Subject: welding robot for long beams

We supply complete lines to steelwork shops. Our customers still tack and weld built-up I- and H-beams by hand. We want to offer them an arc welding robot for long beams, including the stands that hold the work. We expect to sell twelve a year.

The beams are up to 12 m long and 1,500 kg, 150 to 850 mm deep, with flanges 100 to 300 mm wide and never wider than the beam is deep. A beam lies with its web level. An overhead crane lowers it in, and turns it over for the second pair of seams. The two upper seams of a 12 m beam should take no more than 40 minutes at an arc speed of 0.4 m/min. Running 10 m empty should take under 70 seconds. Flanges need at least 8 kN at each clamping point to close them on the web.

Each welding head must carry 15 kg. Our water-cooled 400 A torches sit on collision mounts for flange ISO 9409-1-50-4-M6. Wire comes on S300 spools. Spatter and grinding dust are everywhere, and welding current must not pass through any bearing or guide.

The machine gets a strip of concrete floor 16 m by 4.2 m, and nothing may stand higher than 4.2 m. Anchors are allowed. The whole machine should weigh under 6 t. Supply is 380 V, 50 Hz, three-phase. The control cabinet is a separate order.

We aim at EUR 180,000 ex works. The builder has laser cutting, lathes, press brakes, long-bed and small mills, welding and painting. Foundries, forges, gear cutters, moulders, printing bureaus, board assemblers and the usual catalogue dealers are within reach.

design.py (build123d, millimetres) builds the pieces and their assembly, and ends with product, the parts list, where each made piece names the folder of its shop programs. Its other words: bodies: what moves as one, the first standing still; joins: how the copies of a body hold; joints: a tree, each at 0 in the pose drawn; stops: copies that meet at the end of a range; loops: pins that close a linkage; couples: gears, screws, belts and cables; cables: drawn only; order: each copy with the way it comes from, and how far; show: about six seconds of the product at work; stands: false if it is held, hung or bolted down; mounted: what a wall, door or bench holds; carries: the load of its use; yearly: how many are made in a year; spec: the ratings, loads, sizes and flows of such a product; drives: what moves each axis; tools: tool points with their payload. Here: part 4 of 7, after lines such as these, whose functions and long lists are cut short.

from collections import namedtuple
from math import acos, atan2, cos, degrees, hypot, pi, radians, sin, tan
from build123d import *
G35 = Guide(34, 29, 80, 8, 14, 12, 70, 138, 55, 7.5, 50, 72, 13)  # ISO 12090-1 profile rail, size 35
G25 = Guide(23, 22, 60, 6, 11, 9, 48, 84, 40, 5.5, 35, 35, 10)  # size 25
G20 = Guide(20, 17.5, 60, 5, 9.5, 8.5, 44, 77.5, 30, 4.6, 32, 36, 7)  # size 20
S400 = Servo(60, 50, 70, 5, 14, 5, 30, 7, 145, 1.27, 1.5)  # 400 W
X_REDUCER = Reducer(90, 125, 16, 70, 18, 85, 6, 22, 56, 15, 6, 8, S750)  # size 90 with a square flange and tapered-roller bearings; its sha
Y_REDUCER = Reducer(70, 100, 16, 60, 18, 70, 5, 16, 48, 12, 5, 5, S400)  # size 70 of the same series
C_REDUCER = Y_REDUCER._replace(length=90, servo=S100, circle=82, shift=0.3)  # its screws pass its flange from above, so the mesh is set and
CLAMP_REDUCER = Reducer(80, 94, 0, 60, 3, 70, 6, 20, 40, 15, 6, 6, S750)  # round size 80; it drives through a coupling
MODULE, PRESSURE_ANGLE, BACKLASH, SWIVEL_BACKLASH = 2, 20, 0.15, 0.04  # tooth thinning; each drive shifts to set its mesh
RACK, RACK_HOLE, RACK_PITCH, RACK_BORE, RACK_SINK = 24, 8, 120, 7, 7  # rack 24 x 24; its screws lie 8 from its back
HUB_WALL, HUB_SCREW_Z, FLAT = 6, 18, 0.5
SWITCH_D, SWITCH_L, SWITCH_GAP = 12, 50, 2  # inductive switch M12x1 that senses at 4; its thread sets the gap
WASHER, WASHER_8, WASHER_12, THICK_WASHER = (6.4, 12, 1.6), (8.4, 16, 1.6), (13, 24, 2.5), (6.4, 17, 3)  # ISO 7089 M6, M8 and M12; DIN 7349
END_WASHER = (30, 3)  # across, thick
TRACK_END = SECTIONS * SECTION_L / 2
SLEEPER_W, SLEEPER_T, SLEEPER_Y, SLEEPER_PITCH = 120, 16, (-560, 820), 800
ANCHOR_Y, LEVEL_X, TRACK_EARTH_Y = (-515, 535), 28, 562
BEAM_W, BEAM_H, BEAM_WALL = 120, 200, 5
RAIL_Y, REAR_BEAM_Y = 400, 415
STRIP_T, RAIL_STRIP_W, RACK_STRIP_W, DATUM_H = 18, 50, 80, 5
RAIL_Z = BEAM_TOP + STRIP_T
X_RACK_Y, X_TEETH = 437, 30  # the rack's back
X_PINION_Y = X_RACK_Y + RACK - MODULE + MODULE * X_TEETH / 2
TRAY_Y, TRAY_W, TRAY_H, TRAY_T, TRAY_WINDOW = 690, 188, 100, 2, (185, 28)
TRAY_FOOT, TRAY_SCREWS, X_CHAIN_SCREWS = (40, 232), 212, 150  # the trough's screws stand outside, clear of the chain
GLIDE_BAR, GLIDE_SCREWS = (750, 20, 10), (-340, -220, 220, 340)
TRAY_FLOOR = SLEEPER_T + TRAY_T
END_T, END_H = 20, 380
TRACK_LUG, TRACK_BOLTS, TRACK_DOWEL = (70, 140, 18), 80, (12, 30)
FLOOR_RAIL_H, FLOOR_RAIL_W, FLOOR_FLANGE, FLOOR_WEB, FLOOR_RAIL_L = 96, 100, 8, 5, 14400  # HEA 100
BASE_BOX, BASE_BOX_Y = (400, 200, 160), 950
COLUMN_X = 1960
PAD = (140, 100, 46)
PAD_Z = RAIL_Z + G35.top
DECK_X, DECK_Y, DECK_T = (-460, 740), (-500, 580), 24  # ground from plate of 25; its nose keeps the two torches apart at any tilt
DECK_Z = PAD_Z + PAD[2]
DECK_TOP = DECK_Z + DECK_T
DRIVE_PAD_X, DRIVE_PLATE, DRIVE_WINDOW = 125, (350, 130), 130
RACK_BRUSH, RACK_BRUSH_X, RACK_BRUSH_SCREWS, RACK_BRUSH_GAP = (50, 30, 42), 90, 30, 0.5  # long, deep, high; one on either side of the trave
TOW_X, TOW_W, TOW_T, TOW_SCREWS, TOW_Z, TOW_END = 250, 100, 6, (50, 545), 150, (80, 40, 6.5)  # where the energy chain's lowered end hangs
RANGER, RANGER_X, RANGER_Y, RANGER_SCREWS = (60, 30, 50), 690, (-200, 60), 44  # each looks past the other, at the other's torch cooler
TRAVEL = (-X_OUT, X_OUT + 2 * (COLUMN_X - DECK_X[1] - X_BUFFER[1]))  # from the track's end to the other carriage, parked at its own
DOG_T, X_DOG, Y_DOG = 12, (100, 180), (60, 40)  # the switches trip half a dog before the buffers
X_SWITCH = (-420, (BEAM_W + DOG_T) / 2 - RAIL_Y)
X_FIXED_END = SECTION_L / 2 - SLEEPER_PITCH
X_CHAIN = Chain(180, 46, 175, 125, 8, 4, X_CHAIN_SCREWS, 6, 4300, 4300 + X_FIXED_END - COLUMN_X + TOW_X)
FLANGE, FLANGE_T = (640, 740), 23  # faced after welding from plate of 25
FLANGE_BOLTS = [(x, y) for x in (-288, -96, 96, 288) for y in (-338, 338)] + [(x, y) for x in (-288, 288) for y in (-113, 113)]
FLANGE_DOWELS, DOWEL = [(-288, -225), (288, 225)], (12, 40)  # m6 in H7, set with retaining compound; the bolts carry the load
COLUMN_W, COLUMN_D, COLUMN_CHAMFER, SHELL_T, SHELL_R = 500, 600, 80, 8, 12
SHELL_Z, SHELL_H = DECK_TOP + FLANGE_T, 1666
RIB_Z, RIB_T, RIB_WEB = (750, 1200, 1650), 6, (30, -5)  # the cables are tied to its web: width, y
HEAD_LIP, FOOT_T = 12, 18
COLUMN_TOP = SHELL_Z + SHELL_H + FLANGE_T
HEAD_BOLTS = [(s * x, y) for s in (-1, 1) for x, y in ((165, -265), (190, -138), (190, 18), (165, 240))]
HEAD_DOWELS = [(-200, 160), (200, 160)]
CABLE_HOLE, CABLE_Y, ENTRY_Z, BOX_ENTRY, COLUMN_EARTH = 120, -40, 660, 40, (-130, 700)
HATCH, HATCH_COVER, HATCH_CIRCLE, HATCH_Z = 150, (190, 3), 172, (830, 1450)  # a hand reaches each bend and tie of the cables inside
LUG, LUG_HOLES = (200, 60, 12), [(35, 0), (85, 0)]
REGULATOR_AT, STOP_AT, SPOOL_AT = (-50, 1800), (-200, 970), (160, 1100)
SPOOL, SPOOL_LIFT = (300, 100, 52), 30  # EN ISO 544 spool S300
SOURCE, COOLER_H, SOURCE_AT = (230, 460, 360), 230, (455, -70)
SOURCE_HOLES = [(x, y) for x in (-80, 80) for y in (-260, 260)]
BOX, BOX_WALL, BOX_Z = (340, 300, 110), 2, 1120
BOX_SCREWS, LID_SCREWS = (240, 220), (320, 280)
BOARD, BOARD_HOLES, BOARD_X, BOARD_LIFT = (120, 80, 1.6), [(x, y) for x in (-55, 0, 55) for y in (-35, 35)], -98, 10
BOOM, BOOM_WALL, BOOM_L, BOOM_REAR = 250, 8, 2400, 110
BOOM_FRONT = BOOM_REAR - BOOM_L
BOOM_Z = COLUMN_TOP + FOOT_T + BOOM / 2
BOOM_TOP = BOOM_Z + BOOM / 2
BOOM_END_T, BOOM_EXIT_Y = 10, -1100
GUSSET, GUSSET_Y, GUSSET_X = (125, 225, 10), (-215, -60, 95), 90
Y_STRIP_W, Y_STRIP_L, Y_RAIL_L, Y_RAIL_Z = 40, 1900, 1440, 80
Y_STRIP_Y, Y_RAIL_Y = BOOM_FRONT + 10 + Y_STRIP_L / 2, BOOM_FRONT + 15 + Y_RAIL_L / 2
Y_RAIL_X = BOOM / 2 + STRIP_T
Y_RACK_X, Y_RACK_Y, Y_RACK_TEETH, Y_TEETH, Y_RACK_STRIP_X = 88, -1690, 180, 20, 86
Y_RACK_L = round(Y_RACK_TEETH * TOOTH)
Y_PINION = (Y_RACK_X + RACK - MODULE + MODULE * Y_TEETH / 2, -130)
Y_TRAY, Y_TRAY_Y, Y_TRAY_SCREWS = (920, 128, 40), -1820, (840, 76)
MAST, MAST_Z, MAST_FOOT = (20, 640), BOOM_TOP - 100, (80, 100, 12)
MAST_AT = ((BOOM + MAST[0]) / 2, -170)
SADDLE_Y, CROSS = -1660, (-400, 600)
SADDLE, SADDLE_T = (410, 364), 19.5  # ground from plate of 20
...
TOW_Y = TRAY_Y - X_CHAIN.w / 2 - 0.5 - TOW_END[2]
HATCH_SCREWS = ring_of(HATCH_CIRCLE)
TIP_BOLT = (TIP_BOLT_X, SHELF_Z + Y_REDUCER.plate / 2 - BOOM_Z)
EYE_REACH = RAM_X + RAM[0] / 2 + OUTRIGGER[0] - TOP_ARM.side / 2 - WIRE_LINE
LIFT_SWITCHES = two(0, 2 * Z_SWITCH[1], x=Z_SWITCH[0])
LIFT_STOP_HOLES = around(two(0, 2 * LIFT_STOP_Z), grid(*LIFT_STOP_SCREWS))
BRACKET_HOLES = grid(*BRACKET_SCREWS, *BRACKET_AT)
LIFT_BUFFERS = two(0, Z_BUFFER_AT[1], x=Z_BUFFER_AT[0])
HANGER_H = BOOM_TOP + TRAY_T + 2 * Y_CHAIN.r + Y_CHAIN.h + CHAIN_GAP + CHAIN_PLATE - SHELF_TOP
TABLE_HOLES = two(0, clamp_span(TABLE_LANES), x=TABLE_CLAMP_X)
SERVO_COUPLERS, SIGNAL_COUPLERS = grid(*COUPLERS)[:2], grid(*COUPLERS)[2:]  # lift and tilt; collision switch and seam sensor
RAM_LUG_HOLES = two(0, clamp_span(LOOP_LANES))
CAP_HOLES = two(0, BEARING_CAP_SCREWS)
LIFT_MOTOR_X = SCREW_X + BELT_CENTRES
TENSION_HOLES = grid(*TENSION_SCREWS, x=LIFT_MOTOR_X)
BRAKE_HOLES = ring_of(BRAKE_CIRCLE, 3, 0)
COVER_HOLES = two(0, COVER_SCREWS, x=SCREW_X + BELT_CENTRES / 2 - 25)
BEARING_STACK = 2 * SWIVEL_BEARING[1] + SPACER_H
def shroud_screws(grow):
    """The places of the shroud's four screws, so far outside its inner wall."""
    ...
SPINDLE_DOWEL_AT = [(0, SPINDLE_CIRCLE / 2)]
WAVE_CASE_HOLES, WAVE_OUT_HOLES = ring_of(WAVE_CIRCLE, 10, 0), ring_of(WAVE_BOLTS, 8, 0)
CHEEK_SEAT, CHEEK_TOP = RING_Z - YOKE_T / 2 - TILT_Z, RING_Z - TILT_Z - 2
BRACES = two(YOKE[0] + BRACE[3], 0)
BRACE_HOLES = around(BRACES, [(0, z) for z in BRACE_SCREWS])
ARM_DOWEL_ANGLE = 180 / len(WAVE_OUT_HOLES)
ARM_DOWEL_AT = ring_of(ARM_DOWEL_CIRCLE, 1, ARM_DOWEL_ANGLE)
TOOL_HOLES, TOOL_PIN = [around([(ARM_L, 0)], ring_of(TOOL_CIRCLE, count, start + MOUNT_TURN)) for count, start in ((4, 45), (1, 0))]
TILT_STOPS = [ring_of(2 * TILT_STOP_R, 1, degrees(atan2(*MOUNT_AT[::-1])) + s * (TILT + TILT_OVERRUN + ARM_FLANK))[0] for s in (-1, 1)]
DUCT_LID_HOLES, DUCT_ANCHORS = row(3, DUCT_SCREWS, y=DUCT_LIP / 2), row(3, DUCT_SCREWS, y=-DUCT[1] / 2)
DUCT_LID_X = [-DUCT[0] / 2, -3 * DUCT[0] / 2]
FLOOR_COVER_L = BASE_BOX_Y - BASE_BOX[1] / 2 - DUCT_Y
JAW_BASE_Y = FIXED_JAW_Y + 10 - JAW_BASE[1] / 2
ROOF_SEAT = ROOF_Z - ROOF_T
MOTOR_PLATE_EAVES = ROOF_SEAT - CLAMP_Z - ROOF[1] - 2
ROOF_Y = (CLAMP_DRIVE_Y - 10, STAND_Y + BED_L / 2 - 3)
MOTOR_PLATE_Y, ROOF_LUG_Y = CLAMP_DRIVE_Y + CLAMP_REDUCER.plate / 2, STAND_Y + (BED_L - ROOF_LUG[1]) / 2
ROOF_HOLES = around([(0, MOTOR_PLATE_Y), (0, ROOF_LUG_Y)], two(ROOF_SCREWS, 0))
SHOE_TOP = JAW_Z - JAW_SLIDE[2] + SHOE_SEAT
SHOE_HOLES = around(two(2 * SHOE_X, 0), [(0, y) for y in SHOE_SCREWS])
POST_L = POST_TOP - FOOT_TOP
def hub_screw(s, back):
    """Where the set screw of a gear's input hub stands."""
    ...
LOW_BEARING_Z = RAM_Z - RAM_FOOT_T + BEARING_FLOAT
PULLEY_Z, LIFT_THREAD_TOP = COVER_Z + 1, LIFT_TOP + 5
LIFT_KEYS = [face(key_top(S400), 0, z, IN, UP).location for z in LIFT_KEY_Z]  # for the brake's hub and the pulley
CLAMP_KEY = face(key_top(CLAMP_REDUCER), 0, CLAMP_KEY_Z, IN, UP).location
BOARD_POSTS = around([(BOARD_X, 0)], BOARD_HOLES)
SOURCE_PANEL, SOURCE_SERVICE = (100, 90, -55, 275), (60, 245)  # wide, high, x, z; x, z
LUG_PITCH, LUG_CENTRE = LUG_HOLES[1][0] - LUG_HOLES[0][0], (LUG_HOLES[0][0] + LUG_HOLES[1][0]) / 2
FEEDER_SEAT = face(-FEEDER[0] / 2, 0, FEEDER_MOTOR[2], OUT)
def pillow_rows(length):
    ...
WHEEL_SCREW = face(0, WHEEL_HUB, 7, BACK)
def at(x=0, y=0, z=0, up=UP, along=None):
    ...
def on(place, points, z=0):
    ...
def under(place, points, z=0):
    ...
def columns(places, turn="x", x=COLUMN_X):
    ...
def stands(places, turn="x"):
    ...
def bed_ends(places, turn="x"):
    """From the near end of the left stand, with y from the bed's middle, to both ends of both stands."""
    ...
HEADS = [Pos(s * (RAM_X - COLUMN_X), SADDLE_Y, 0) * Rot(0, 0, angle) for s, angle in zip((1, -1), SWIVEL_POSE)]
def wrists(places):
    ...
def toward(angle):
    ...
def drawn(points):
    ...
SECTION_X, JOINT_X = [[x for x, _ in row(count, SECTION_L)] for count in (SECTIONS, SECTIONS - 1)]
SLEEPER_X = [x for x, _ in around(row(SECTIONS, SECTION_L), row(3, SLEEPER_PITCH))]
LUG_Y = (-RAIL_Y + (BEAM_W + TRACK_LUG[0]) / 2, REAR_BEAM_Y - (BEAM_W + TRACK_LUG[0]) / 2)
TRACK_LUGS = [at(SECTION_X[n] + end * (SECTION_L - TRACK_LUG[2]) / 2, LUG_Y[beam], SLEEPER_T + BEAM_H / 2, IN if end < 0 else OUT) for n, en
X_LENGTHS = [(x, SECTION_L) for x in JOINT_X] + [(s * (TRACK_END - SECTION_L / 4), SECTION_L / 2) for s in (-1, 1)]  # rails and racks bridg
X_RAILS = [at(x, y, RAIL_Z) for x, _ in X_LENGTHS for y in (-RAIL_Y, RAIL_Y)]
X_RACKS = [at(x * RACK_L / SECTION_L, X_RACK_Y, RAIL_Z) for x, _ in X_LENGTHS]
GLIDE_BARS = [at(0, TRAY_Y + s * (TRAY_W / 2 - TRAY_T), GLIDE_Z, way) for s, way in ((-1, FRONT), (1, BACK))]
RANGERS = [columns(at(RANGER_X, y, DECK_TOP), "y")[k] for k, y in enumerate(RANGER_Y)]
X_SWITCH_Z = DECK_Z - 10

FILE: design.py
Y_SWITCH_X, Z_SWITCH_X = BOOM / 2 + Y_DOG[1] + SWITCH_GAP, RAM_X + OVERHANG - SWITCH_GAP
DECK_AT = at(z=DECK_Z + DECK_T / 2)
X_DRIVE = at(0, X_PINION_Y, PAD_Z, DOWN, BACK)
RACK_BRUSHES = [at(x, X_PINION_Y, PAD_Z - X_REDUCER.plate) for x in (-RACK_BRUSH_X, RACK_BRUSH_X)]
X_SHAFT = at(0, X_PINION_Y, PAD_Z, DOWN, toward(-90 + degrees(COLUMN_X / (MODULE * X_TEETH / 2))))
REGULATOR_LUG = at(COLUMN_W / 2 + LUG[2] / 2, REGULATOR_AT[0] - LUG_CENTRE, REGULATOR_AT[1], IN)
STOP_LUG = at(-COLUMN_W / 2 - LUG[0] / 2, *STOP_AT, FRONT, OUT)
SPOOL_LUG = at(-(COLUMN_W + LUG[2]) / 2, SPOOL_AT[0], SPOOL_AT[1] - LUG_CENTRE, OUT, UP)
STAND_LUG = at(POST_X, STAND_Y - POST_Y + (POST + LUG[0]) / 2, STAND_STOP_Z, along=BACK)
REGULATOR, STOP_BOX, SPOOL_HUB, STAND_STOP = [lug * Pos(LUG_CENTRE, 0, LUG[2] / 2) for lug in (REGULATOR_LUG, STOP_LUG, SPOOL_LUG, STAND_LUG)]
BOX_AT = at(0, COLUMN_D / 2, BOX_Z, BACK, OUT)
BOXES = columns(BOX_AT)
HATCHES = [at(0, COLUMN_D / 2, z, BACK) for z in HATCH_Z] + [at(0, CABLE_Y, BOOM_TOP)]
BOOM_FOOT_TOP = COLUMN_TOP + FOOT_T
TIP_AT = at(0, BOOM_FRONT - BOOM_END_T / 2, BOOM_Z, FRONT)
LINER_BRACKETS = [at(*LINER_AT, z) for z in LINER_Z]
MAST_EYE = at(BOOM / 2 - EYE_REACH, MAST_AT[1], MAST_Z + MAST[1] - MAST[0]) * Rot(45, 0, 0) * Pos(0, 0, LINER_LUG_T / 2)
Y_RAILS = [at(Y_RAIL_X, Y_RAIL_Y, BOOM_Z + z, IN) for z in (-Y_RAIL_Z, Y_RAIL_Z)]
Y_RACK = at(Y_RACK_X, Y_RACK_Y, BOOM_TOP + STRIP_T, along=FRONT)
SHIELD_Y = SADDLE[0] / 2 + SHIELD_T
SADDLE_AT = at(SADDLE_MID, SADDLE_Y, BOOM_Z, IN)
SHIELDS = [at(0, SADDLE_Y + s * (SHIELD_Y - SHIELD_T / 2), BOOM_Z, FRONT) for s in (-1, 1)]

LIFT_STOPS = [at(SADDLE_FACE, SADDLE_Y, BOOM_Z + s * LIFT_STOP_Z, way) for s, way in ((-1, DOWN), (1, UP))]
SHELF_AT = at(0, SADDLE_Y, SHELF_Z + Y_REDUCER.plate / 2)
Y_DRIVE = at(Y_PINION[0], SADDLE_Y + Y_PINION[1], SHELF_TOP, DOWN, BACK)
Y_SHAFT = at(Y_PINION[0], SADDLE_Y + Y_PINION[1], SHELF_TOP, DOWN, toward(180 + degrees((SADDLE_Y + Y_PINION[1] - Y_RACK_Y) / (MODULE * Y_TEETH / 2))))
HANGER_AT = at(0, SADDLE_Y + HANGER_Y, SHELF_TOP)
TABLE_AT = at(0, SADDLE_Y + TABLE_Y, TABLE_Z)
SADDLE_SPLITTER = at(SPLITTER_AT[0], SADDLE_Y + SPLITTER_AT[1], SHELF_TOP, along=BACK)
GUARD_AT = at(0, SADDLE_Y, BOOM_Z - SADDLE[1] / 2 - GUARD_T)
RAM_AT = Pos(RAM_X, SADDLE_Y, 0)
SCREW_AT = RAM_AT * Pos(SCREW_X, 0, 0)
NUT_AT = SCREW_AT * Pos(0, 0, BOOM_Z + NUT_BLOCK[2] / 2)
Z_RAILS = [at(Z_RAIL_X, SADDLE_Y + y, RAM_MID, OUT, UP) for y, _ in two(Z_BLOCKS[0], 0)]
Z_MOTOR = RAM_AT * at(LIFT_MOTOR_X, 0, SLIDE_Z, along=BACK)
BRAKE_AT = SCREW_AT * Pos(0, 0, LIFT_TOP)
SCREW_PULLEYS, MOTOR_PULLEYS = [columns(SCREW_AT * Pos(x, 0, PULLEY_Z)) for x in (0, BELT_CENTRES)]
RAM_SPLITTER = RAM_AT * at(0, RAM[1] / 2, RAM_SPLITTER_Z, BACK, UP)
RAM_HATCH_AT = RAM_AT * at(0, RAM[1] / 2 + RAM_HATCH[2], RAM_HATCH_Z, BACK, OUT)
RAM_CLAMP_AT = RAM_AT * at(RAM_LUG_AT[0], RAM[1] / 2 + RAM_LUG[2], RAM_LUG_AT[1], BACK, UP)
FEEDER_AT = at(FEEDER_X, SADDLE_Y, FEEDER_Z, IN)
FEEDER_MOTORS = [feeder * FEEDER_SEAT.location for feeder in columns(FEEDER_AT)]
ARM_X = RAM[0] / 2 + OUTRIGGER[0]
ARM_SEATS = [z + OUTRIGGER[1] for z in OUTRIGGER_Z]
ARM_EYE = at(WIRE_LINE, SADDLE_Y, ARM_SEATS[1] + (TOP_ARM.side + LINER_LUG_T) / 2)
HOUSING_AT = RAM_AT * Pos(0, 0, HOUSING_Z)
C_DRIVE = RAM_AT * at(0, C_PINION_Y, HOUSING_Z, DOWN, BACK)
C_SHAFTS = [at(head.position.X, SADDLE_Y + C_PINION_Y, HOUSING_Z, DOWN, toward(-90 + 180 / C_TEETH - angle * RING_TEETH / C_TEETH)) for head, angle in zip(HEADS, SWIVEL_POSE)]
CHEEK_AT = at(0, YOKE[1] - CHEEK_T / 2, TILT_Z, FRONT)
WAVE_AT = at(0, YOKE[1], TILT_Z, FRONT)
B_MOTOR = WAVE_AT * Pos(0, 0, -WAVE_L) * Rot(0, 0, 90)
ARM_AT = at(0, ARM_Y - ARM_T / 2, TILT_Z, FRONT, (MOUNT_AT[0], 0, MOUNT_AT[1]))
TORCH_AT = Pos(0, 0, TILT_Z - TIP_DROP) * Rot(0, TORCH_ANGLE, 0)
CLAMP_AT = TORCH_AT * Pos(0, 0, CLAMP_UP)
CLAMP_BACK = CLAMP_AT * at(y=CLAMP[2] / 2, up=BACK)
MOUNT_PLACE = CLAMP_AT * at(-MOUNT_OFFSET, ARM_Y, 0, BACK, UP)
WAYS = [at(x, STAND_Y, BED_TOP + WAY[1] / 2, way, BACK) for x, way in ((-WAY_X, UP), (WAY_X, DOWN))]
FOOT_AT = at(0, -FLOOR_RAIL_Y, FLOOR_RAIL_H + STAND_FOOT[2] / 2)
DUCT_LIDS = [at(x, DUCT_Y, DUCT[2]) for x in DUCT_LID_X]
S_CHAIN_AT = at(S_FIXED_END - S_CHAIN.lower, S_FIXED_Y + S_CHAIN.h / 2, S_CHAIN_Z, FRONT)
STAND_TOW_AT = at(STAND_TOW_X, S_MOVING_Y, FLOOR_RAIL_H)
BED_DUCT_Z = CLAMP_Z - PILLOW[2] + TIE_SEAT[1] - TIE[2] - BED_DUCT[1] / 2
CLAMP_DRIVE = at(0, CLAMP_DRIVE_Y, CLAMP_Z, BACK)
COUPLINGS = stands(CLAMP_DRIVE * Pos(0, 0, CLAMP_REDUCER.plate + 2), "y")
CLAMP_NUT_AT = at(0, NUT_LUG_Y + NUT_LUG[1] / 2, CLAMP_Z, BACK)
POST_RAIL = at(POST_FACE, -POST_Y, POST_RAIL_Z, IN, UP)
REST_BLOCKS = [at(POST_FACE, -POST_Y, z, IN, UP) for z in REST_BLOCK_Z]
JACK_AT = at(JACK_X, -POST_Y, JACK_Z)
WORM = JACK_AT * at(0, -WORM_AT[0], WORM_AT[1], IN, UP)
BEARER_EYE_AT = at(BEARER_X, -BEARER_Y, BEARER_Z, IN)
BUSH_TOP = BEARER_BUSH[2] + BEARER_BUSH[4]
FIXED_JAW, SLIDING_JAW = at(0, FIXED_JAW_Y, JAW_Z, along=OUT), at(0, SLIDING_JAW_Y, JAW_Z)
PAD_AT = Pos(0, -JAW_STACK, JAW_PAD_Z - JAW_Z)


def gear_motor(name, r, place, copies):
    """The standing parts of a servo on its reducer."""
    motor = place * Pos(0, 0, -r.length)
    screws = under(place, ring_of(r.circle), r.flange) if r.shift else on(place, ring_of(r.circle), r.plate)
    return {f"{name} reducer": copies(place, "y"), f"{name} reducer screw": copies(screws),
            f"{name} servo": copies(motor, "y"), f"{name} servo screw": copies(under(motor, ring_of(r.servo.circle), r.servo.flange))}


def gear_rotor(name, r, place, copies):
    places = copies(place, "y")
    return {f"{name} rotor": [p * Pos(0, 0, -r.length) for p in places], f"{name} sun wheel": places, f"{name} hub screw": [p * hub_screw(r.servo, -r.length).location for p in places]}


def set_screws(hubs, shaft, z, length):
    return [hub * at(0, shaft + length, z, BACK) for hub in hubs]


def pinion_shaft(name, r, places):
    return {f"{name} output": places, f"{name} pinion": places, f"{name} washer": [p * Pos(0, 0, r.reach + 1) for p in places],
            f"{name} pinion screw": [p * Pos(0, 0, r.reach + 1 + END_WASHER[1]) for p in places]}


def jaw_parts(name, jaw):
    """A jaw with its insulated pad."""
    behind = lambda y: stands([jaw * at(0, JAW[1] + y, z - JAW_Z, BACK) for z in JAW_PAD_BOLTS])
    return {f"{name} jaw": stands(jaw), f"{name} pad": stands(jaw * PAD_AT),
            f"{name} pad insulator": stands(jaw * PAD_AT * at(0, JAW_STACK - JAW_INSULATOR[1] / 2, JAW_PAD[2] / 2, FRONT)),
            f"{name} pad bush": behind(0), f"{name} pad washer": behind(PAD_BUSH[4]), f"{name} pad bolt": behind(PAD_BUSH[4] + WASHER_12[2])}


LAYOUT = {
    "track": {
        "Sleeper": [at(x, 0, SLEEPER_T / 2) for x in SLEEPER_X],
        "Levelling screw": [at(x - LEVEL_X, y, 30) for x in SLEEPER_X for y in ANCHOR_Y],
        "Track beam": [at(x, y, SLEEPER_T + BEAM_H / 2, IN) for x in SECTION_X for y in (-RAIL_Y, REAR_BEAM_Y)],
        "Track lug": TRACK_LUGS,
        "Track dowel": [at(x - TRACK_DOWEL[1] / 2, y, SLEEPER_T + BEAM_H / 2, IN) for x in JOINT_X for y in LUG_Y],
        "Track bolt": [lug * Pos(0, -TRACK_BOLTS / 2, TRACK_LUG[2] / 2) for lug in TRACK_LUGS],
        "Track earth screw": columns(at(-X_FIXED_END, TRACK_EARTH_Y, SLEEPER_T), x=0),
        "Rail strip": [at(x, -RAIL_Y, RAIL_Z - STRIP_T / 2) for x in SECTION_X],
        "Rack strip": [at(x, REAR_BEAM_Y, RAIL_Z - STRIP_T / 2) for x in SECTION_X],
        "Track end": [at(s * (TRACK_END + END_T / 2), up=IN) for s in (-1, 1)],
        "Travel dog": columns(at(TRAVEL[0] + X_SWITCH[0], X_SWITCH[1], X_SWITCH_Z - SWITCH_GAP - X_DOG[1] / 2, FRONT)),
        "Track tray": [at(x, TRAY_Y, SLEEPER_T) for x in SECTION_X],
        "Tray screw": [at(x, y, TRAY_FLOOR) for x in SLEEPER_X for _, y in two(0, TRAY_SCREWS, y=TRAY_Y)],
        "Chain foot screw": columns(on(at(-X_FIXED_END, TRAY_Y, TRAY_FLOOR), two(0, X_CHAIN_SCREWS), X_CHAIN.bar), x=0),
        "Glide bar": GLIDE_BARS,
        "Glide bar screw": [p for bar in GLIDE_BARS for p in on(bar, [(x, 0) for x in GLIDE_SCREWS], TRAY_T)],
        "Travel rail": X_RAILS[:-4],
        "Travel end rail": X_RAILS[-4:],
        "Travel rail screw": [p for x, length in X_LENGTHS for y in (-RAIL_Y, RAIL_Y) for p in on(at(x, y, RAIL_Z), drawn(rail_holes(G35, length)), G35.h - G35.sink)],
        "Travel rack": X_RACKS[:-2],
        "Travel end rack": X_RACKS[-2:],
        "Travel rack screw": [p for x, length in X_LENGTHS for p in on(at(x, X_RACK_Y, RAIL_Z), drawn(rack_holes(length, RACK_HOLE)), RACK - RACK_SINK)],
        "Travel chain": columns(at(-X_FIXED_END - X_CHAIN.lower, TRAY_Y, TRAY_FLOOR), "y", 0),
        "Connector box": [at(0, BASE_BOX_Y)],
        "Floor rail": [at(0, STAND_Y + s * FLOOR_RAIL_Y, FLOOR_RAIL_H / 2) for s in (-1, 1)],
        "Rail stop": stands(on(at(-STAND_SHIFT / 2, STAND_Y + FLOOR_RAIL_Y, FLOOR_RAIL_H), two(STAND_SHIFT + STAND_FOOT[0] + RAIL_STOP[0], 0), RAIL_STOP[2] / 2)),
        "Pull lug": [at(x, STAND_Y + s * FLOOR_RAIL_Y, FLOOR_RAIL_H + PULL_LUG[1] / 2, FRONT) for s in (-1, 1) for x in (-PULL_LUG_X, 0, PULL_LUG_X)],
        "Floor cover": [at(0, DUCT_Y + FLOOR_COVER_L / 2, along=BACK)],
        "Chain duct": columns([at(x - DUCT_GAP / 2, DUCT_Y) for x in DUCT_LID_X], x=0),
        "Duct lid": columns(DUCT_LIDS, x=0),
        "Duct lid screw": columns([p for lid in DUCT_LIDS for p in on(lid, DUCT_LID_HOLES, DUCT_T)], x=0),
        "Stand chain": stands(S_CHAIN_AT, "y"),
        "Stand chain screw": stands(on(S_CHAIN_AT, two(0, S_CHAIN.lugs, x=S_CHAIN.lower), S_CHAIN.bar)),
    },
    "work": {"Work": [at(0, WORK_Y + WORK[1] / 2, WORK_Z + WORK[2] / 2)]},
    "stand": {
        "Stand foot": bed_ends(FOOT_AT, "z"),
        "Stand tow": stands(STAND_TOW_AT),
        "Stand chain end": stands(STAND_TOW_AT),
        "Stand tow screw": stands(on(STAND_TOW_AT, two(STAND_TOW_SCREWS, 0), STAND_TOW[2])),
        "Bed duct": stands(at(BED_DUCT_X, sum(BED_DUCT_Y) / 2, BED_DUCT_Z, BACK)),
        "Rail clamp": bed_ends([FOOT_AT * at(x, y, -STAND_FOOT[2] / 2, along=IN if y > 0 else OUT) for x, y in FOOT_BOLTS]),
        "Foot bolt": bed_ends(on(FOOT_AT, FOOT_BOLTS, STAND_FOOT[2] / 2)),
        "Stand leg": bed_ends(at(0, -(BED_L + LEG_T) / 2, FOOT_TOP, FRONT), "z"),
        "Bed beam": stands([at(-BED_X, STAND_Y, BED_TOP - BED_BEAM[1] / 2, BACK, OUT), at(BED_X, STAND_Y, BED_TOP - BED_BEAM[1] / 2, FRONT)], "z"),
        "Bed tie": stands([at(0, y, CLAMP_Z - drop) for y, drop in ((MOTOR_PLATE_Y, MOTOR_PLATE[1] / 2), (FIXED_Y, PILLOW[2]), (LOOSE_Y, PILLOW[2]))]),
        "Way": stands(WAYS, "z"),
        "Thrust bar": stands([at(x, JAW_BASE_Y - (JAW_BASE[1] + THRUST_BAR[1]) / 2, WAY_TOP + THRUST_BAR[2] / 2) for x in (-BED_X, BED_X)]),
        "Roof lug": stands(at(0, ROOF_LUG_Y, ROOF_SEAT - ROOF_LUG[2] / 2)),
        "Screw roof": stands(at(0, sum(ROOF_Y) / 2, ROOF_Z, DOWN, BACK), "y"),
        "Roof screw": stands(on(at(z=ROOF_Z), ROOF_HOLES)),
        "Stand earth screw": stands(at(MOTOR_PLATE_SCREWS / 2, FIXED_Y, CLAMP_Z - PILLOW[2])),
        "Jaw base": stands(at(0, JAW_BASE_Y, JAW_Z - JAW_BASE[2] / 2)),
        "Jaw bolt": stands(on(at(0, JAW_BASE_Y, JAW_Z), grid(*JAW_BOLTS))),
        **jaw_parts("Fixed", FIXED_JAW),
        "Return bolt": stands(FIXED_JAW * PAD_AT * at(y=JAW_PAD[1] / 2, up=DOWN)),
        "Clamp motor plate": stands(at(0, MOTOR_PLATE_Y, CLAMP_Z, FRONT)),
        "Motor plate screw": stands(on(at(0, MOTOR_PLATE_Y, CLAMP_Z), two(MOTOR_PLATE_SCREWS, 0), MOTOR_PLATE_EAVES)),
        **gear_motor("Clamp", CLAMP_REDUCER, CLAMP_DRIVE, stands),
        "Fixed bearing block": stands(at(0, FIXED_Y, CLAMP_Z)),
        "Loose bearing block": stands(at(0, LOOSE_Y, CLAMP_Z)),
        "Bearing block screw": stands([p for y, l in ((FIXED_Y, FIXED_L), (LOOSE_Y, LOOSE_L)) for p in on(at(0, y, CLAMP_Z), pillow_rows(l), PILLOW[1] - 10 - PILLOW[2])]),
        "Post": bed_ends(at(POST_X, -POST_Y, FOOT_TOP + POST_L / 2), "y"),
        "Post cap": bed_ends(at(POST_X, -POST_Y, POST_TOP + POST_CAP_T / 2), "y"),
        "Post pin": bed_ends(at(POST_X + POST_PIN_X, -POST_Y, POST_TOP + 40)),
        "Post fin": bed_ends(at(POST_X - POST / 2, -POST_Y - 18, FOOT_TOP, FRONT), "z"),
        "Jack shelf": bed_ends(JACK_AT * Pos(0, 0, -JACK_SHELF_T / 2), "y"),
        "Post rail": bed_ends(POST_RAIL, "y"),
        "Post rail screw": bed_ends(on(POST_RAIL, rail_holes(G25, POST_RAIL_L), G25.h - G25.sink)),
        "Jack": bed_ends(JACK_AT),
        "Jack foot screw": bed_ends(on(JACK_AT, grid(*JACK_HOLES), JACK_FOOT[2])),
        "Stand lug": stands(STAND_LUG, "y"),
        "Stand lug screw": stands(on(STAND_STOP, two(LUG_PITCH, 0), 6)),
        "Stand stop box": stands(STAND_STOP),
        "Stand stop button": stands(STAND_STOP * Pos(0, 35, 55)),
    },
    "carriage": {
        "Travel block": columns(on(at(z=RAIL_Z), X_BLOCKS)),
        "Riser": columns(on(at(z=PAD_Z + PAD[2] / 2), X_BLOCKS)),
        "Drive riser": columns([at(x, y, PAD_Z + PAD[2] / 2, along=BACK) for x, y in two(2 * DRIVE_PAD_X, 0, y=X_PINION_Y)]),
        "Deck": columns(DECK_AT, "z"),
        "Riser screw": columns(on(DECK_AT, around(X_BLOCKS, block_holes(G35)), DECK_T / 2)),
        "Drive plate": columns(at(0, X_PINION_Y, PAD_Z - X_REDUCER.plate / 2)),
        "Drive plate washer": columns(on(DECK_AT, around([(0, X_PINION_Y)], DRIVE_SCREWS), DECK_T / 2)),
        "Drive plate screw": columns(on(DECK_AT, around([(0, X_PINION_Y)], DRIVE_SCREWS), DECK_T / 2 + WASHER_8[2])),
        **gear_motor("Travel", X_REDUCER, X_DRIVE, columns),
        "Rack brush": columns(RACK_BRUSHES),
        "Rack brush screw": columns([p for brush in RACK_BRUSHES for p in under(brush, two(RACK_BRUSH_SCREWS, 0), RACK_BRUSH[2])]),
        "Travel buffer": columns([DECK_AT * at(x, up=way) for x, way in zip(DECK_X, (OUT, IN))]),
        "Travel switch": columns(at(*X_SWITCH, X_SWITCH_Z)),
        "Travel switch nut": columns(at(*X_SWITCH, DECK_TOP)),
        "Carriage sensor": RANGERS,
        "Carriage sensor screw": [p for ranger in RANGERS for p in on(ranger, two(RANGER_SCREWS, 0), RANGER[2])],
        "Tow arm": columns(at(TOW_X)),
        "Tow arm screw": columns(on(at(z=DECK_TOP + TOW_T), TOW_HOLES)),
        "Travel chain end": columns(at(TOW_X, TOW_Y + TOW_END[2] / 2, TOW_Z, FRONT)),
        "Travel chain screw": columns(on(at(TOW_X, TOW_Y - TOW_T, TOW_Z, FRONT), two(TOW_SCREWS[0], 0))),
        "Column flange": columns(at(z=DECK_TOP + FLANGE_T / 2), "z"),
        "Column bolt": columns(on(at(z=SHELL_Z), FLANGE_BOLTS)),
        "Column dowel": columns(on(at(z=SHELL_Z - DOWEL[1]), FLANGE_DOWELS)),
        "Front shell": columns(at(z=SHELL_Z, along=OUT)),
        "Back shell": columns(at(z=SHELL_Z)),
        "Column rib": columns([at(z=z) for z in RIB_Z]),
        "Column head": columns(at(z=COLUMN_TOP - FLANGE_T / 2)),
        "Lug": columns([REGULATOR_LUG, STOP_LUG, SPOOL_LUG], "y"),
        "Lug screw": columns([p for fitting in (REGULATOR, STOP_BOX, SPOOL_HUB) for p in on(fitting, two(LUG_PITCH, 0), 6)]),
        "Gas regulator": columns(REGULATOR),
        "Stop box": columns(STOP_BOX),
        "Stop button": columns(STOP_BOX * Pos(0, -35, 55)),
        "Spool hub": columns(SPOOL_HUB),
        "Wire spool": columns(SPOOL_HUB * Pos(0, 0, SPOOL_LIFT)),
        "Spool nut": columns(SPOOL_HUB * Pos(0, 0, SPOOL_LIFT + SPOOL[1])),
        "Column grommet": columns([at(0, COLUMN_D / 2, ENTRY_Z, BACK), at(0, BOOM_EXIT_Y, BOOM_TOP)]),
        "Hatch cover": columns(HATCHES),
        "Hatch screw": columns([p for hatch in HATCHES for p in on(hatch, HATCH_SCREWS, HATCH_COVER[1])]),
        "Torch cooler": columns(at(*SOURCE_AT, DECK_TOP)),
        "Power source": columns(at(*SOURCE_AT, DECK_TOP + COOLER_H)),
        "Source panel": columns(at(SOURCE_AT[0] + SOURCE_PANEL[2], SOURCE_AT[1] - SOURCE[1] / 2, DECK_TOP + COOLER_H + SOURCE_PANEL[3], FRONT)),
        "Source socket": columns(at(SOURCE_AT[0] + SOURCE_SERVICE[0], SOURCE_AT[1] - SOURCE[1] / 2, DECK_TOP + COOLER_H + SOURCE_SERVICE[1], FRONT)),
        "Source screw": columns(on(at(*SOURCE_AT, DECK_TOP), SOURCE_HOLES, 5)),
        "Column earth screw": columns([at(s * COLUMN_EARTH[0], COLUMN_D / 2, COLUMN_EARTH[1], BACK) for s in (-1, 1)]),
        "Junction box": BOXES,
        "Junction box screw": [p for box in BOXES for p in on(box, grid(*BOX_SCREWS), BOX_WALL)],
        "Interface board": [box * Pos(BOARD_X, 0, BOARD_LIFT) for box in BOXES],
        "Board screw": [p for box in BOXES for p in on(box, BOARD_POSTS, BOARD_LIFT + BOARD[2])],
        "Junction lid": [box * Pos(0, 0, BOX[2] + BOX_WALL / 2) for box in BOXES],
        "Lid screw": [p for box in BOXES for p in on(box, grid(*LID_SCREWS), BOX[2] + BOX_WALL)],
        "Boom foot": columns(at(z=COLUMN_TOP + FOOT_T / 2)),
        "Boom bolt": columns(on(at(z=BOOM_FOOT_TOP), HEAD_BOLTS)),
        "Boom dowel": columns(on(at(z=BOOM_FOOT_TOP - DOWEL[1]), HEAD_DOWELS)),
        "Boom": columns(at(0, BOOM_REAR - BOOM_L / 2, BOOM_Z, FRONT)),
        "Boom grommet": columns(at(0, CABLE_Y, BOOM_FOOT_TOP, DOWN)),
        "Boom tip": columns(TIP_AT, "z"),
        "Tip bolt": columns(under(TIP_AT, [TIP_BOLT], BOOM_END_T / 2 + TIP_BOLT_OUT)),
        "Tip nut": columns(on(TIP_AT, [TIP_BOLT], BOOM_END_T / 2)),
        "Boom back": columns(at(0, BOOM_REAR + BOOM_END_T / 2, BOOM_Z + 5, FRONT)),
        "Gusset": columns([at(BOOM / 2, y, BOOM_FOOT_TOP, FRONT) for y in GUSSET_Y] + [at(-BOOM / 2, y, BOOM_FOOT_TOP, BACK, OUT) for y in GUSSET_Y]
                          + [at(x, BOOM_REAR + BOOM_END_T, BOOM_FOOT_TOP, IN) for x in (-GUSSET_X, GUSSET_X)], "z"),
        "Boom strip": columns([at(Y_RAIL_X - STRIP_T / 2, Y_STRIP_Y, BOOM_Z + z, IN) for z in (-Y_RAIL_Z, Y_RAIL_Z)], "y"),
        "Boom rack strip": columns(at(Y_RACK_STRIP_X, Y_RACK_Y, BOOM_TOP + STRIP_T / 2, along=FRONT)),
        "Cross dog": columns([at(BOOM / 2 + Y_DOG[1] / 2, SADDLE_Y + Y_SWITCH[0] + y, BOOM_Z + Y_SWITCH[1], along=BACK) for y in CROSS]),
        "Cross stop": columns(at(BOOM / 2 + CROSS_STOP[0] / 2, SADDLE_Y + CROSS[1] + SHIELD_Y + Y_BUFFER[1] + CROSS_STOP[2] / 2, BOOM_Z + Y_BUFFER_AT[1], FRONT)),
        "Mast": columns(at(*MAST_AT, MAST_Z)),
        "Mast foot": columns(at(*MAST_AT, BOOM_TOP), "y"),
        "Mast eye": columns(MAST_EYE, "y"),
        "Liner bracket": columns([bracket * Pos(0, 0, -LINER_LUG_T / 2) for bracket in LINER_BRACKETS], "z"),
        "Liner gland": columns([*LINER_BRACKETS, MAST_EYE]),
        "Cross rail": columns(Y_RAILS),

        "Cross rail screw": columns([p for rail in Y_RAILS for p in on(rail, drawn(rail_holes(G25, Y_RAIL_L)), G25.h - G25.sink)]),
        "Cross rack": columns(Y_RACK),
        "Cross rack screw": columns(on(Y_RACK, drawn(rack_holes(Y_RACK_L, RACK_HOLE)), RACK - RACK_SINK)),
        "Boom tray": columns(at(0, Y_TRAY_Y, BOOM_TOP, along=BACK)),
        "Boom tray screw": columns([at(y, Y_TRAY_Y + x, BOOM_TOP + TRAY_T + 4 * (x > 0)) for x, y in grid(*Y_TRAY_SCREWS)]),
        "Cross chain": columns(at(0, Y_FIXED_END - Y_CHAIN.lower, BOOM_TOP + TRAY_T, along=BACK), "y"),
    },
    "travel pinion": pinion_shaft("Travel", X_REDUCER, columns(X_SHAFT, "y")),
    "travel rotor": gear_rotor("Travel", X_REDUCER, X_DRIVE, columns),
    "saddle": {
        "Cross block": columns(on(at(Y_RAIL_X, SADDLE_Y, BOOM_Z, IN), grid(*Y_BLOCKS))),
        "Cross block washer": columns(on(SADDLE_AT, around(grid(*Y_BLOCKS), block_holes(G25)), SADDLE_T / 2)),
        "Cross block screw": columns(on(SADDLE_AT, around(grid(*Y_BLOCKS), block_holes(G25)), SADDLE_T / 2 + WASHER[2])),
        "Saddle": columns(SADDLE_AT, "z"),
        "Lift block": columns(on(at(Z_RAIL_X, SADDLE_Y, BOOM_Z, OUT, UP), swapped(grid(*Z_BLOCKS)))),
        "Lift block screw": columns(under(SADDLE_AT, around(grid(*Z_BLOCKS), swapped(block_holes(G20))), SADDLE_T / 2)),
        "Nut block": columns(SCREW_AT * Pos(0, 0, BOOM_Z), "y"),
        "Nut block screw": columns(under(SADDLE_AT, NUT_BLOCK_SCREWS, SADDLE_T / 2)),
        "Lift nut": columns(NUT_AT),
        "Lift nut screw": columns(on(NUT_AT, ring_of(NUT_CIRCLE), NUT_FLANGE[2])),
        "Shield": columns(SHIELDS, "z"),
        "Shield screw": columns([at(SADDLE_MID, SADDLE_Y + s * SHIELD_Y, BOOM_Z + z, way) for s, way in ((-1, FRONT), (1, BACK)) for z in SHIELD_SCREWS]),
        "Cross buffer": columns([at(Y_BUFFER_AT[0], SADDLE_Y + s * SHIELD_Y, BOOM_Z + Y_BUFFER_AT[1], way) for s, way in ((-1, FRONT), (1, BACK))]),
        "Saddle guard": columns(GUARD_AT, "y"),
        "Saddle guard screw": columns(under(GUARD_AT, [(SADDLE_MID, y) for y in GUARD_SCREWS])),
        "Cross switch": columns(on(SADDLE_AT, [Y_SWITCH], Y_SWITCH_X - SADDLE_MID)),
        "Cross switch nut": columns(on(SADDLE_AT, [Y_SWITCH], SADDLE_T / 2)),
        "Lift switch": columns(under(SADDLE_AT, LIFT_SWITCHES, SADDLE_MID - Z_SWITCH_X)),
        "Lift switch nut": columns(under(SADDLE_AT, LIFT_SWITCHES, SADDLE_T / 2)),
        "Lift stop": columns(LIFT_STOPS, "y"),
        "Lift buffer": columns([p for stop in LIFT_STOPS for p in on(stop, LIFT_BUFFERS, LIFT_STOP[2] / 2)]),
        "Lift stop screw": columns(under(SADDLE_AT, LIFT_STOP_HOLES, SADDLE_T / 2)),
        "Shelf": columns(SHELF_AT, "z"),
        "Shelf screw": columns(on(SHELF_AT, [(SADDLE_MID, y) for y in SHELF_SCREWS], Y_REDUCER.plate / 2)),
        **gear_motor("Cross", Y_REDUCER, Y_DRIVE, columns),
        "Chain hanger": columns(HANGER_AT, "y"),
        "Hanger screw": columns(on(HANGER_AT, HANGER_SCREWS, HANGER_T)),
        "Cross chain end": columns(HANGER_AT * at(z=HANGER_H, along=BACK)),
        "Cross chain screw": columns(on(HANGER_AT, two(Y_CHAIN.lugs, 0), HANGER_H + HANGER_T)),
        "Cable bracket": columns(SADDLE_AT * Pos(0, 0, (SADDLE_T + BRACKET_T) / 2), "z"),
        "Cable bracket screw": columns(on(SADDLE_AT, BRACKET_HOLES, SADDLE_T / 2 + BRACKET_T)),
        "Cable table": columns(TABLE_AT, "y"),
        "Table clamp": columns(TABLE_AT * Pos(TABLE_CLAMP_X, 0, 0)),
        "Table clamp screw": columns(on(TABLE_AT, TABLE_HOLES, LEAD_CLAMP[1])),
        "Saddle earth screw": columns(on(SHELF_AT, [SADDLE_EARTH], Y_REDUCER.plate / 2)),
        "Saddle distributor": columns(SADDLE_SPLITTER),
        "Saddle distributor screw": columns(on(SADDLE_SPLITTER, two(SPLITTER_SCREWS, 0), 6)),
    },
    "cross pinion": pinion_shaft("Cross", Y_REDUCER, columns(Y_SHAFT, "y")),
    "cross rotor": gear_rotor("Cross", Y_REDUCER, Y_DRIVE, columns),
    "ram": {
        "Ram": columns(RAM_AT * Pos(0, 0, RAM_MID)),
        "Ram strip": columns([rail * Pos(0, 0, -Z_STRIP[1] / 2) for rail in Z_RAILS]),
        "Ram foot": columns(RAM_AT * Pos(0, 0, RAM_Z - RAM_FOOT_T / 2), "y"),
        "Ram cap": columns(RAM_AT * Pos(0, 0, RAM_TOP + RAM_CAP_T / 2), "y"),
        "Feeder pad": columns(FEEDER_AT * Pos(0, 0, -INSULATOR_T - FEEDER_PAD[2] / 2)),
        "Outrigger": columns([RAM_AT * at(RAM[0] / 2, y, z, FRONT) for z in OUTRIGGER_Z for y in (-OUTRIGGER_Y, OUTRIGGER_Y)], "z"),
        "Lift rail": columns(Z_RAILS),
        "Lift rail screw": columns([p for rail in Z_RAILS for p in on(rail, rail_holes(G20, Z_RAIL_L)[::2], G20.h - G20.sink)]),
        "Bearing spring": columns(SCREW_AT * Pos(0, 0, LOW_BEARING_Z - BEARING_FLOAT)),
        "Low bearing outer": columns(SCREW_AT * Pos(0, 0, LOW_BEARING_Z)),
        "Bearing cap": columns(SCREW_AT * Pos(0, 0, RAM_Z - RAM_FOOT_T - BEARING_CAP[2] / 2)),
        "Bearing cap screw": columns(under(SCREW_AT, CAP_HOLES, BEARING_CAP[2] + RAM_FOOT_T - RAM_Z)),
        "Thrust bearing outer": columns([SCREW_AT * Pos(0, 0, LIFT_PLATE_Z + k * THRUST_W) for k in (0, 1)]),
        "Retainer": columns(SCREW_AT * Pos(0, 0, LIFT_PLATE_Z - RETAINER[2] / 2), "y"),
        "Retainer screw": columns(under(SCREW_AT, two(0, RETAINER_SCREWS), RETAINER[2] - LIFT_PLATE_Z)),
        "Lift plate": columns(RAM_AT * Pos(0, 0, LIFT_PLATE_Z), "y"),
        "Lift plate screw": columns(on(RAM_AT, grid(*LIFT_SCREWS), LIFT_TOP)),
        "Lift brake": columns(BRAKE_AT, "y"),
        "Lift brake screw": columns(on(BRAKE_AT, BRAKE_HOLES, BRAKE[1] - BRAKE_SINK)),
        "Stand-off": columns(on(RAM_AT, TENSION_HOLES, LIFT_TOP)),
        "Motor slide": columns(RAM_AT * Pos(0, 0, SLIDE_Z + MOTOR_SLIDE[2] / 2), "y"),
        "Tension washer": columns(on(RAM_AT, TENSION_HOLES, COVER_Z)),
        "Tension screw": columns(on(RAM_AT, TENSION_HOLES, COVER_Z + THICK_WASHER[2])),
        "Lift servo": columns(Z_MOTOR, "y"),
        "Lift servo screw": columns(under(Z_MOTOR, ring_of(S400.circle), S400.flange)),
        "Belt": columns(SCREW_AT * Pos(0, 0, PULLEY_Z + PULLEY_H / 2), "y"),
        "Belt cover": columns(RAM_AT * Pos(0, 0, COVER_Z), "y"),
        "Belt cover screw": columns(on(RAM_AT, COVER_HOLES, COVER_Z + 4)),
        "Ram hatch": columns(RAM_HATCH_AT * Pos(0, 0, -RAM_HATCH[2] / 2), "z"),
        "Ram hatch screw": columns(on(RAM_HATCH_AT, grid(*RAM_HATCH_SCREWS))),
        "Servo coupler": columns(on(RAM_HATCH_AT, SERVO_COUPLERS)),
        "Signal coupler": columns(on(RAM_HATCH_AT, SIGNAL_COUPLERS)),
        "Ram lug": columns(RAM_CLAMP_AT * Pos(0, 0, -RAM_LUG[2] / 2)),
        "Ram clamp": columns(RAM_CLAMP_AT),
        "Ram clamp screw": columns(on(RAM_CLAMP_AT, RAM_LUG_HOLES, LEAD_CLAMP[1])),
        "Ram earth screw": columns(RAM_AT * at(0, RAM[1] / 2, RAM_EARTH_Z, BACK)),
        "Ram distributor": columns(RAM_SPLITTER),
        "Ram distributor screw": columns(on(RAM_SPLITTER, two(SPLITTER_SCREWS, 0), 6)),
        "Feeder insulator": columns(FEEDER_AT * Pos(0, 0, -INSULATOR_T / 2)),
        "Insulator washer": columns(on(FEEDER_AT, grid(*FEEDER_PAD_SCREWS))),
        "Insulator screw": columns(on(FEEDER_AT, grid(*FEEDER_PAD_SCREWS), WASHER[2])),
        "Wire feeder": columns(FEEDER_AT),
        "Feeder motor": FEEDER_MOTORS,
        "Feeder motor screw": [screw for motor in FEEDER_MOTORS for screw in on(motor, grid(*FEEDER_GEAR_SCREWS), FEEDER_GEAR[2])],
        "Feeder screw": columns(on(FEEDER_AT, grid(*FEEDER_SCREWS), 8)),
        **{name: columns(RAM_AT * at(ARM_X, arm.front + arm.length / 2, z + arm.side / 2, BACK, OUT)) for name, arm, z in zip(("Low arm", "Top arm"), (LOW_ARM, TOP_ARM), ARM_SEATS)},
        "Arm eye": columns(ARM_EYE, "y"),
        "Arm gland": columns(ARM_EYE),
        "Arm screw": columns([p for z in ARM_SEATS for p in on(RAM_AT, two(0, 2 * OUTRIGGER_Y, x=ARM_X), z + ARM_WALL)]),
        "Swivel housing": columns(HOUSING_AT),
        "Housing dowel": columns(on(HOUSING_AT, two(0, HOUSING_DOWELS), HOUSING_H - HOUSING_DOWEL[1] / 2)),
        "Swivel plate dowel": columns(HOUSING_AT * Pos(-HOUSING_DOWELS / 2, 0, -PLATE_PIN_SHANK)),
        "Swivel plate diamond pin": columns(HOUSING_AT * Pos(HOUSING_DOWELS / 2, 0, -PLATE_PIN_SHANK)),
        "Housing plug": columns(HOUSING_AT * at(0, -HOUSING / 2, WINDOW_Z, FRONT)),
        "Housing screw": columns(under(HOUSING_AT, grid(*HOUSING_SCREWS), C_REDUCER.plate)),
        "Swivel plate": columns(HOUSING_AT),
        "Swivel seal": columns(HOUSING_AT * Pos(0, 0, -SEAL_SEAT)),
        "Swivel bearing outer": columns([HOUSING_AT * Pos(0, 0, z) for z in (0, BEARING_STACK - SWIVEL_BEARING[1])]),
        "Outer spacer": columns(HOUSING_AT * Pos(0, 0, SWIVEL_BEARING[1])),
        **gear_motor("Swivel", C_REDUCER, C_DRIVE, columns),
        "Pinion guard": columns(HOUSING_AT),
        "Pinion guard screw": columns([HOUSING_AT * place.location for place in shroud_screws(SHROUD_WALL + 0.5)]),
    },
    "lift screw": {
        "Lift screw": columns(SCREW_AT),
        "Low bearing inner": columns(SCREW_AT * Pos(0, 0, LOW_BEARING_Z)),
        "Thrust bearing inner": columns([SCREW_AT * Pos(0, 0, LIFT_PLATE_Z + k * THRUST_W) for k in (0, 1)]),
        "Lift lock nut": columns(SCREW_AT * Pos(0, 0, LIFT_PLATE_Z + 2 * THRUST_W)),
        "Lift key": [screw * place for screw in columns(SCREW_AT) for place in LIFT_KEYS],
        "Lift brake rotor": columns(BRAKE_AT),
        "Screw pulley": SCREW_PULLEYS,
        "Screw pulley screw": set_screws(SCREW_PULLEYS, S400.shaft / 2 - FLAT, PULLEY_H / 2, 8),
    },
    "lift rotor": {"Lift rotor": columns(RAM_AT * Pos(LIFT_MOTOR_X, 0, SLIDE_Z)), "Motor pulley": MOTOR_PULLEYS, "Motor pulley screw": set_screws(MOTOR_PULLEYS, S400.shaft / 2, PULLEY_H / 2, 5)},
    "swivel pinion": pinion_shaft("Swivel", C_REDUCER, C_SHAFTS),
    "swivel rotor": gear_rotor("Swivel", C_REDUCER, C_DRIVE, columns),
    "yoke": {
        "Spindle": wrists(at(z=HOUSING_Z)),
        "Swivel bearing inner": wrists([at(z=HOUSING_Z + z) for z in (0, BEARING_STACK - SWIVEL_BEARING[1])]),
        "Inner spacer": wrists(at(z=HOUSING_Z + SWIVEL_BEARING[1])),
        "Swivel lock nut": wrists(at(z=HOUSING_Z + BEARING_STACK)),
        "Ring gear": wrists(at(z=RING_Z)),
        "Yoke": wrists(at(z=RING_Z - YOKE_T / 2)),
        "Spindle dowel": wrists(on(at(z=RING_Z - YOKE_T), SPINDLE_DOWEL_AT)),
        "Yoke screw": wrists(under(at(z=RING_Z), ring_of(SPINDLE_CIRCLE, 6, 0), YOKE_T)),
        "Cheek": wrists(CHEEK_AT),
        "Tilt stop": wrists(on(CHEEK_AT, TILT_STOPS, -CHEEK_T / 2)),
        "Cheek dowel": wrists(CHEEK_AT * Pos(-YOKE_DOWELS / 2, CHEEK_SEAT, -CHEEK_T / 2 - PIN_SHANK)),
        "Cheek diamond pin": wrists(CHEEK_AT * Pos(YOKE_DOWELS / 2, CHEEK_SEAT, -CHEEK_T / 2 - PIN_SHANK)),
        "Cheek screw": wrists(on(CHEEK_AT, [(x, CHEEK_SEAT) for x in YOKE_SCREWS], CHEEK_T / 2)),
        "Cheek rib": wrists([at(x, 0, TILT_Z, IN) for x, _ in BRACES]),
        "Rib screw": wrists(on(CHEEK_AT, BRACE_HOLES, CHEEK_T / 2)),
        "Rib yoke screw": wrists([at(s * (YOKE[0] / 2 + BRACE[3]), y, TILT_Z + CHEEK_SEAT, way) for s, way in ((-1, OUT), (1, IN)) for y in BRACE_YOKE_SCREWS]),
        "Tilt gear": wrists(WAVE_AT),
        "Tilt gear screw": wrists(under(WAVE_AT, WAVE_CASE_HOLES, WAVE_FLANGE[1])),
        "Tilt servo": wrists(B_MOTOR),
        "Tilt servo screw": wrists(under(B_MOTOR, ring_of(S400.circle), S400.flange)),
    },
    "tilt rotor": {"Tilt rotor": wrists(WAVE_AT * Pos(0, 0, -WAVE_L)), "Wave generator": wrists(WAVE_AT), "Tilt hub screw": wrists(WAVE_AT * hub_screw(S400, -WAVE_L).location)},
    "torch": {
        "Tilt output": wrists(ARM_AT * Pos(0, 0, -ARM_T / 2 - WAVE_NOSE)),
        "Torch arm": wrists(ARM_AT),
        "Torch arm screw": wrists(on(ARM_AT, WAVE_OUT_HOLES, ARM_T / 2)),
        "Arm dowel": wrists(ARM_AT * at(*ARM_DOWEL_AT[0], ARM_PIN_SHANK - ARM_T / 2, DOWN, toward(ARM_DOWEL_ANGLE))),
        "Tool pin": wrists(ARM_AT * at(*TOOL_PIN[0], PIN_SHANK - ARM_T / 2, DOWN, toward(MOUNT_TURN))),
        "Collision mount": wrists(MOUNT_PLACE),
        "Mount screw": wrists(on(MOUNT_PLACE, ring_of(TOOL_CIRCLE), MOUNT_FOOT)),
        "Mount dowel": wrists(MOUNT_PLACE * Pos(0, -MOUNT_DOWELS / 2, MOUNT[1] - MOUNT_DOWEL[1] / 2)),
        "Mount diamond pin": wrists(MOUNT_PLACE * at(0, MOUNT_DOWELS / 2, MOUNT[1] - MOUNT_DOWEL[1] / 2, along=BACK)),
        "Torch clamp": wrists(CLAMP_AT),
        "Torch clamp screw": wrists(on(CLAMP_BACK, two(0, MOUNT_SCREWS, x=-MOUNT_OFFSET))),
        "Pinch screw": wrists(on(CLAMP_BACK, [(CLAMP_SCREW_X, 0)])),
        "Torch sleeve": wrists(CLAMP_AT),
        "Torch": wrists(TORCH_AT),
        "Gas nozzle": wrists(TORCH_AT * Pos(0, 0, STICK_OUT)),
        "Seam sensor": wrists(CLAMP_AT * at(y=CLAMP[2] / 2, up=FRONT)),
        "Sensor screw": wrists(on(CLAMP_BACK, two(0, MOUNT_SCREWS, x=SENSOR_X), SENSOR_T)),
    },
    "jaw": {
        "Jaw slide": stands(at(0, JAW_SLIDE_Y, JAW_Z - JAW_SLIDE[2] / 2)),
        **jaw_parts("Sliding", SLIDING_JAW),
        "Jaw gusset": stands([at(x, SLIDING_JAW_Y, JAW_Z, IN, UP) for x, _ in two(JAW_GUSSETS, 0)], "z"),
        "Nut lug": stands(at(0, NUT_LUG_Y, CLAMP_Z, FRONT)),
        "Shoe": stands([at(x, JAW_SLIDE_Y, SHOE_TOP, along=way) for x, way in ((-SHOE_X, BACK), (SHOE_X, FRONT))]),
        "Shoe screw": stands(on(at(0, JAW_SLIDE_Y, JAW_Z), SHOE_HOLES)),
        "Clamp nut": stands(CLAMP_NUT_AT),
        "Clamp nut screw": stands(on(CLAMP_NUT_AT, ring_of(CLAMP_NUT[4]), CLAMP_NUT[3])),
    },
    "clamp screw": {
        "Clamp screw": stands(at(0, FIXED_Y, CLAMP_Z, BACK), "y"),
        "Fixed bearing ring": stands(at(0, FIXED_Y, CLAMP_Z, BACK)),
        "Loose bearing ring": stands(at(0, LOOSE_Y, CLAMP_Z, BACK)),
        "Clamp key": stands(at(0, FIXED_Y, CLAMP_Z, BACK) * CLAMP_KEY),
        "Coupling": COUPLINGS,
        "Coupling screw": [p for hub in COUPLINGS for z, cut in zip(COUPLING_SCREWS, (0, FLAT)) for p in set_screws([hub], CLAMP_END / 2 - cut, z, 16)],
        "Clamp output": stands(CLAMP_DRIVE, "y"),
    },
    "clamp rotor": gear_rotor("Clamp", CLAMP_REDUCER, CLAMP_DRIVE, stands),
    "rest": {
        "Rest block": bed_ends(REST_BLOCKS),
        "Rest back": bed_ends(at(REST_X + REST_BACK_T / 2, -POST_Y, REST_Z - REST_BACK / 2, IN, UP), "z"),
        "Rest top": bed_ends(at(REST_X + REST[0] / 2, -POST_Y, REST_Z + REST_T / 2), "y"),
        "Rest gusset": bed_ends(at(REST_X + REST_BACK_T, (REST_GUSSET[0] - REST[1]) / 2 - POST_Y, REST_Z, FRONT), "z"),
        "Bearer pin": bed_ends(BEARER_EYE_AT * Pos(0, 0, REST_X - BEARER_X)),
        "Bearer bush": bed_ends(under(BEARER_EYE_AT, CENTRE, BEARER_BUSH[2]) + on(BEARER_EYE_AT, CENTRE, BEARER_BUSH[2])),
        "Bearer washer": bed_ends(BEARER_EYE_AT * Pos(0, 0, BUSH_TOP)),
        "Bearer screw": bed_ends(BEARER_EYE_AT * Pos(0, 0, BUSH_TOP + END_WASHER[1])),
        "Rest block screw": bed_ends([p for block in REST_BLOCKS for p in on(block, block_holes(G25), G25.top + REST_BACK_T)]),
        "Jack screw": bed_ends(at(JACK_X, -POST_Y, REST_Z)),
        "Jack head screw": bed_ends(on(at(JACK_X, -POST_Y, REST_Z + REST_T), two(JACK_HEAD, 0))),
    },
    "bearer": {"Bearer": stands(at(BEARER_X, STAND_Y, BEARER_Z, IN), "z")},
    "wheel": {
        "Jack worm": bed_ends(WORM),
        "Hand wheel": bed_ends(WORM * Pos(0, 0, WHEEL_X)),
        "Wheel screw": bed_ends(WORM * Pos(0, -FLAT, WHEEL_X) * WHEEL_SCREW.location),
    },
}
PLACES = {name: places for body in LAYOUT.values() for name, places in body.items()}


def placed(name, piece):
    return [place * piece for place in PLACES[name]]
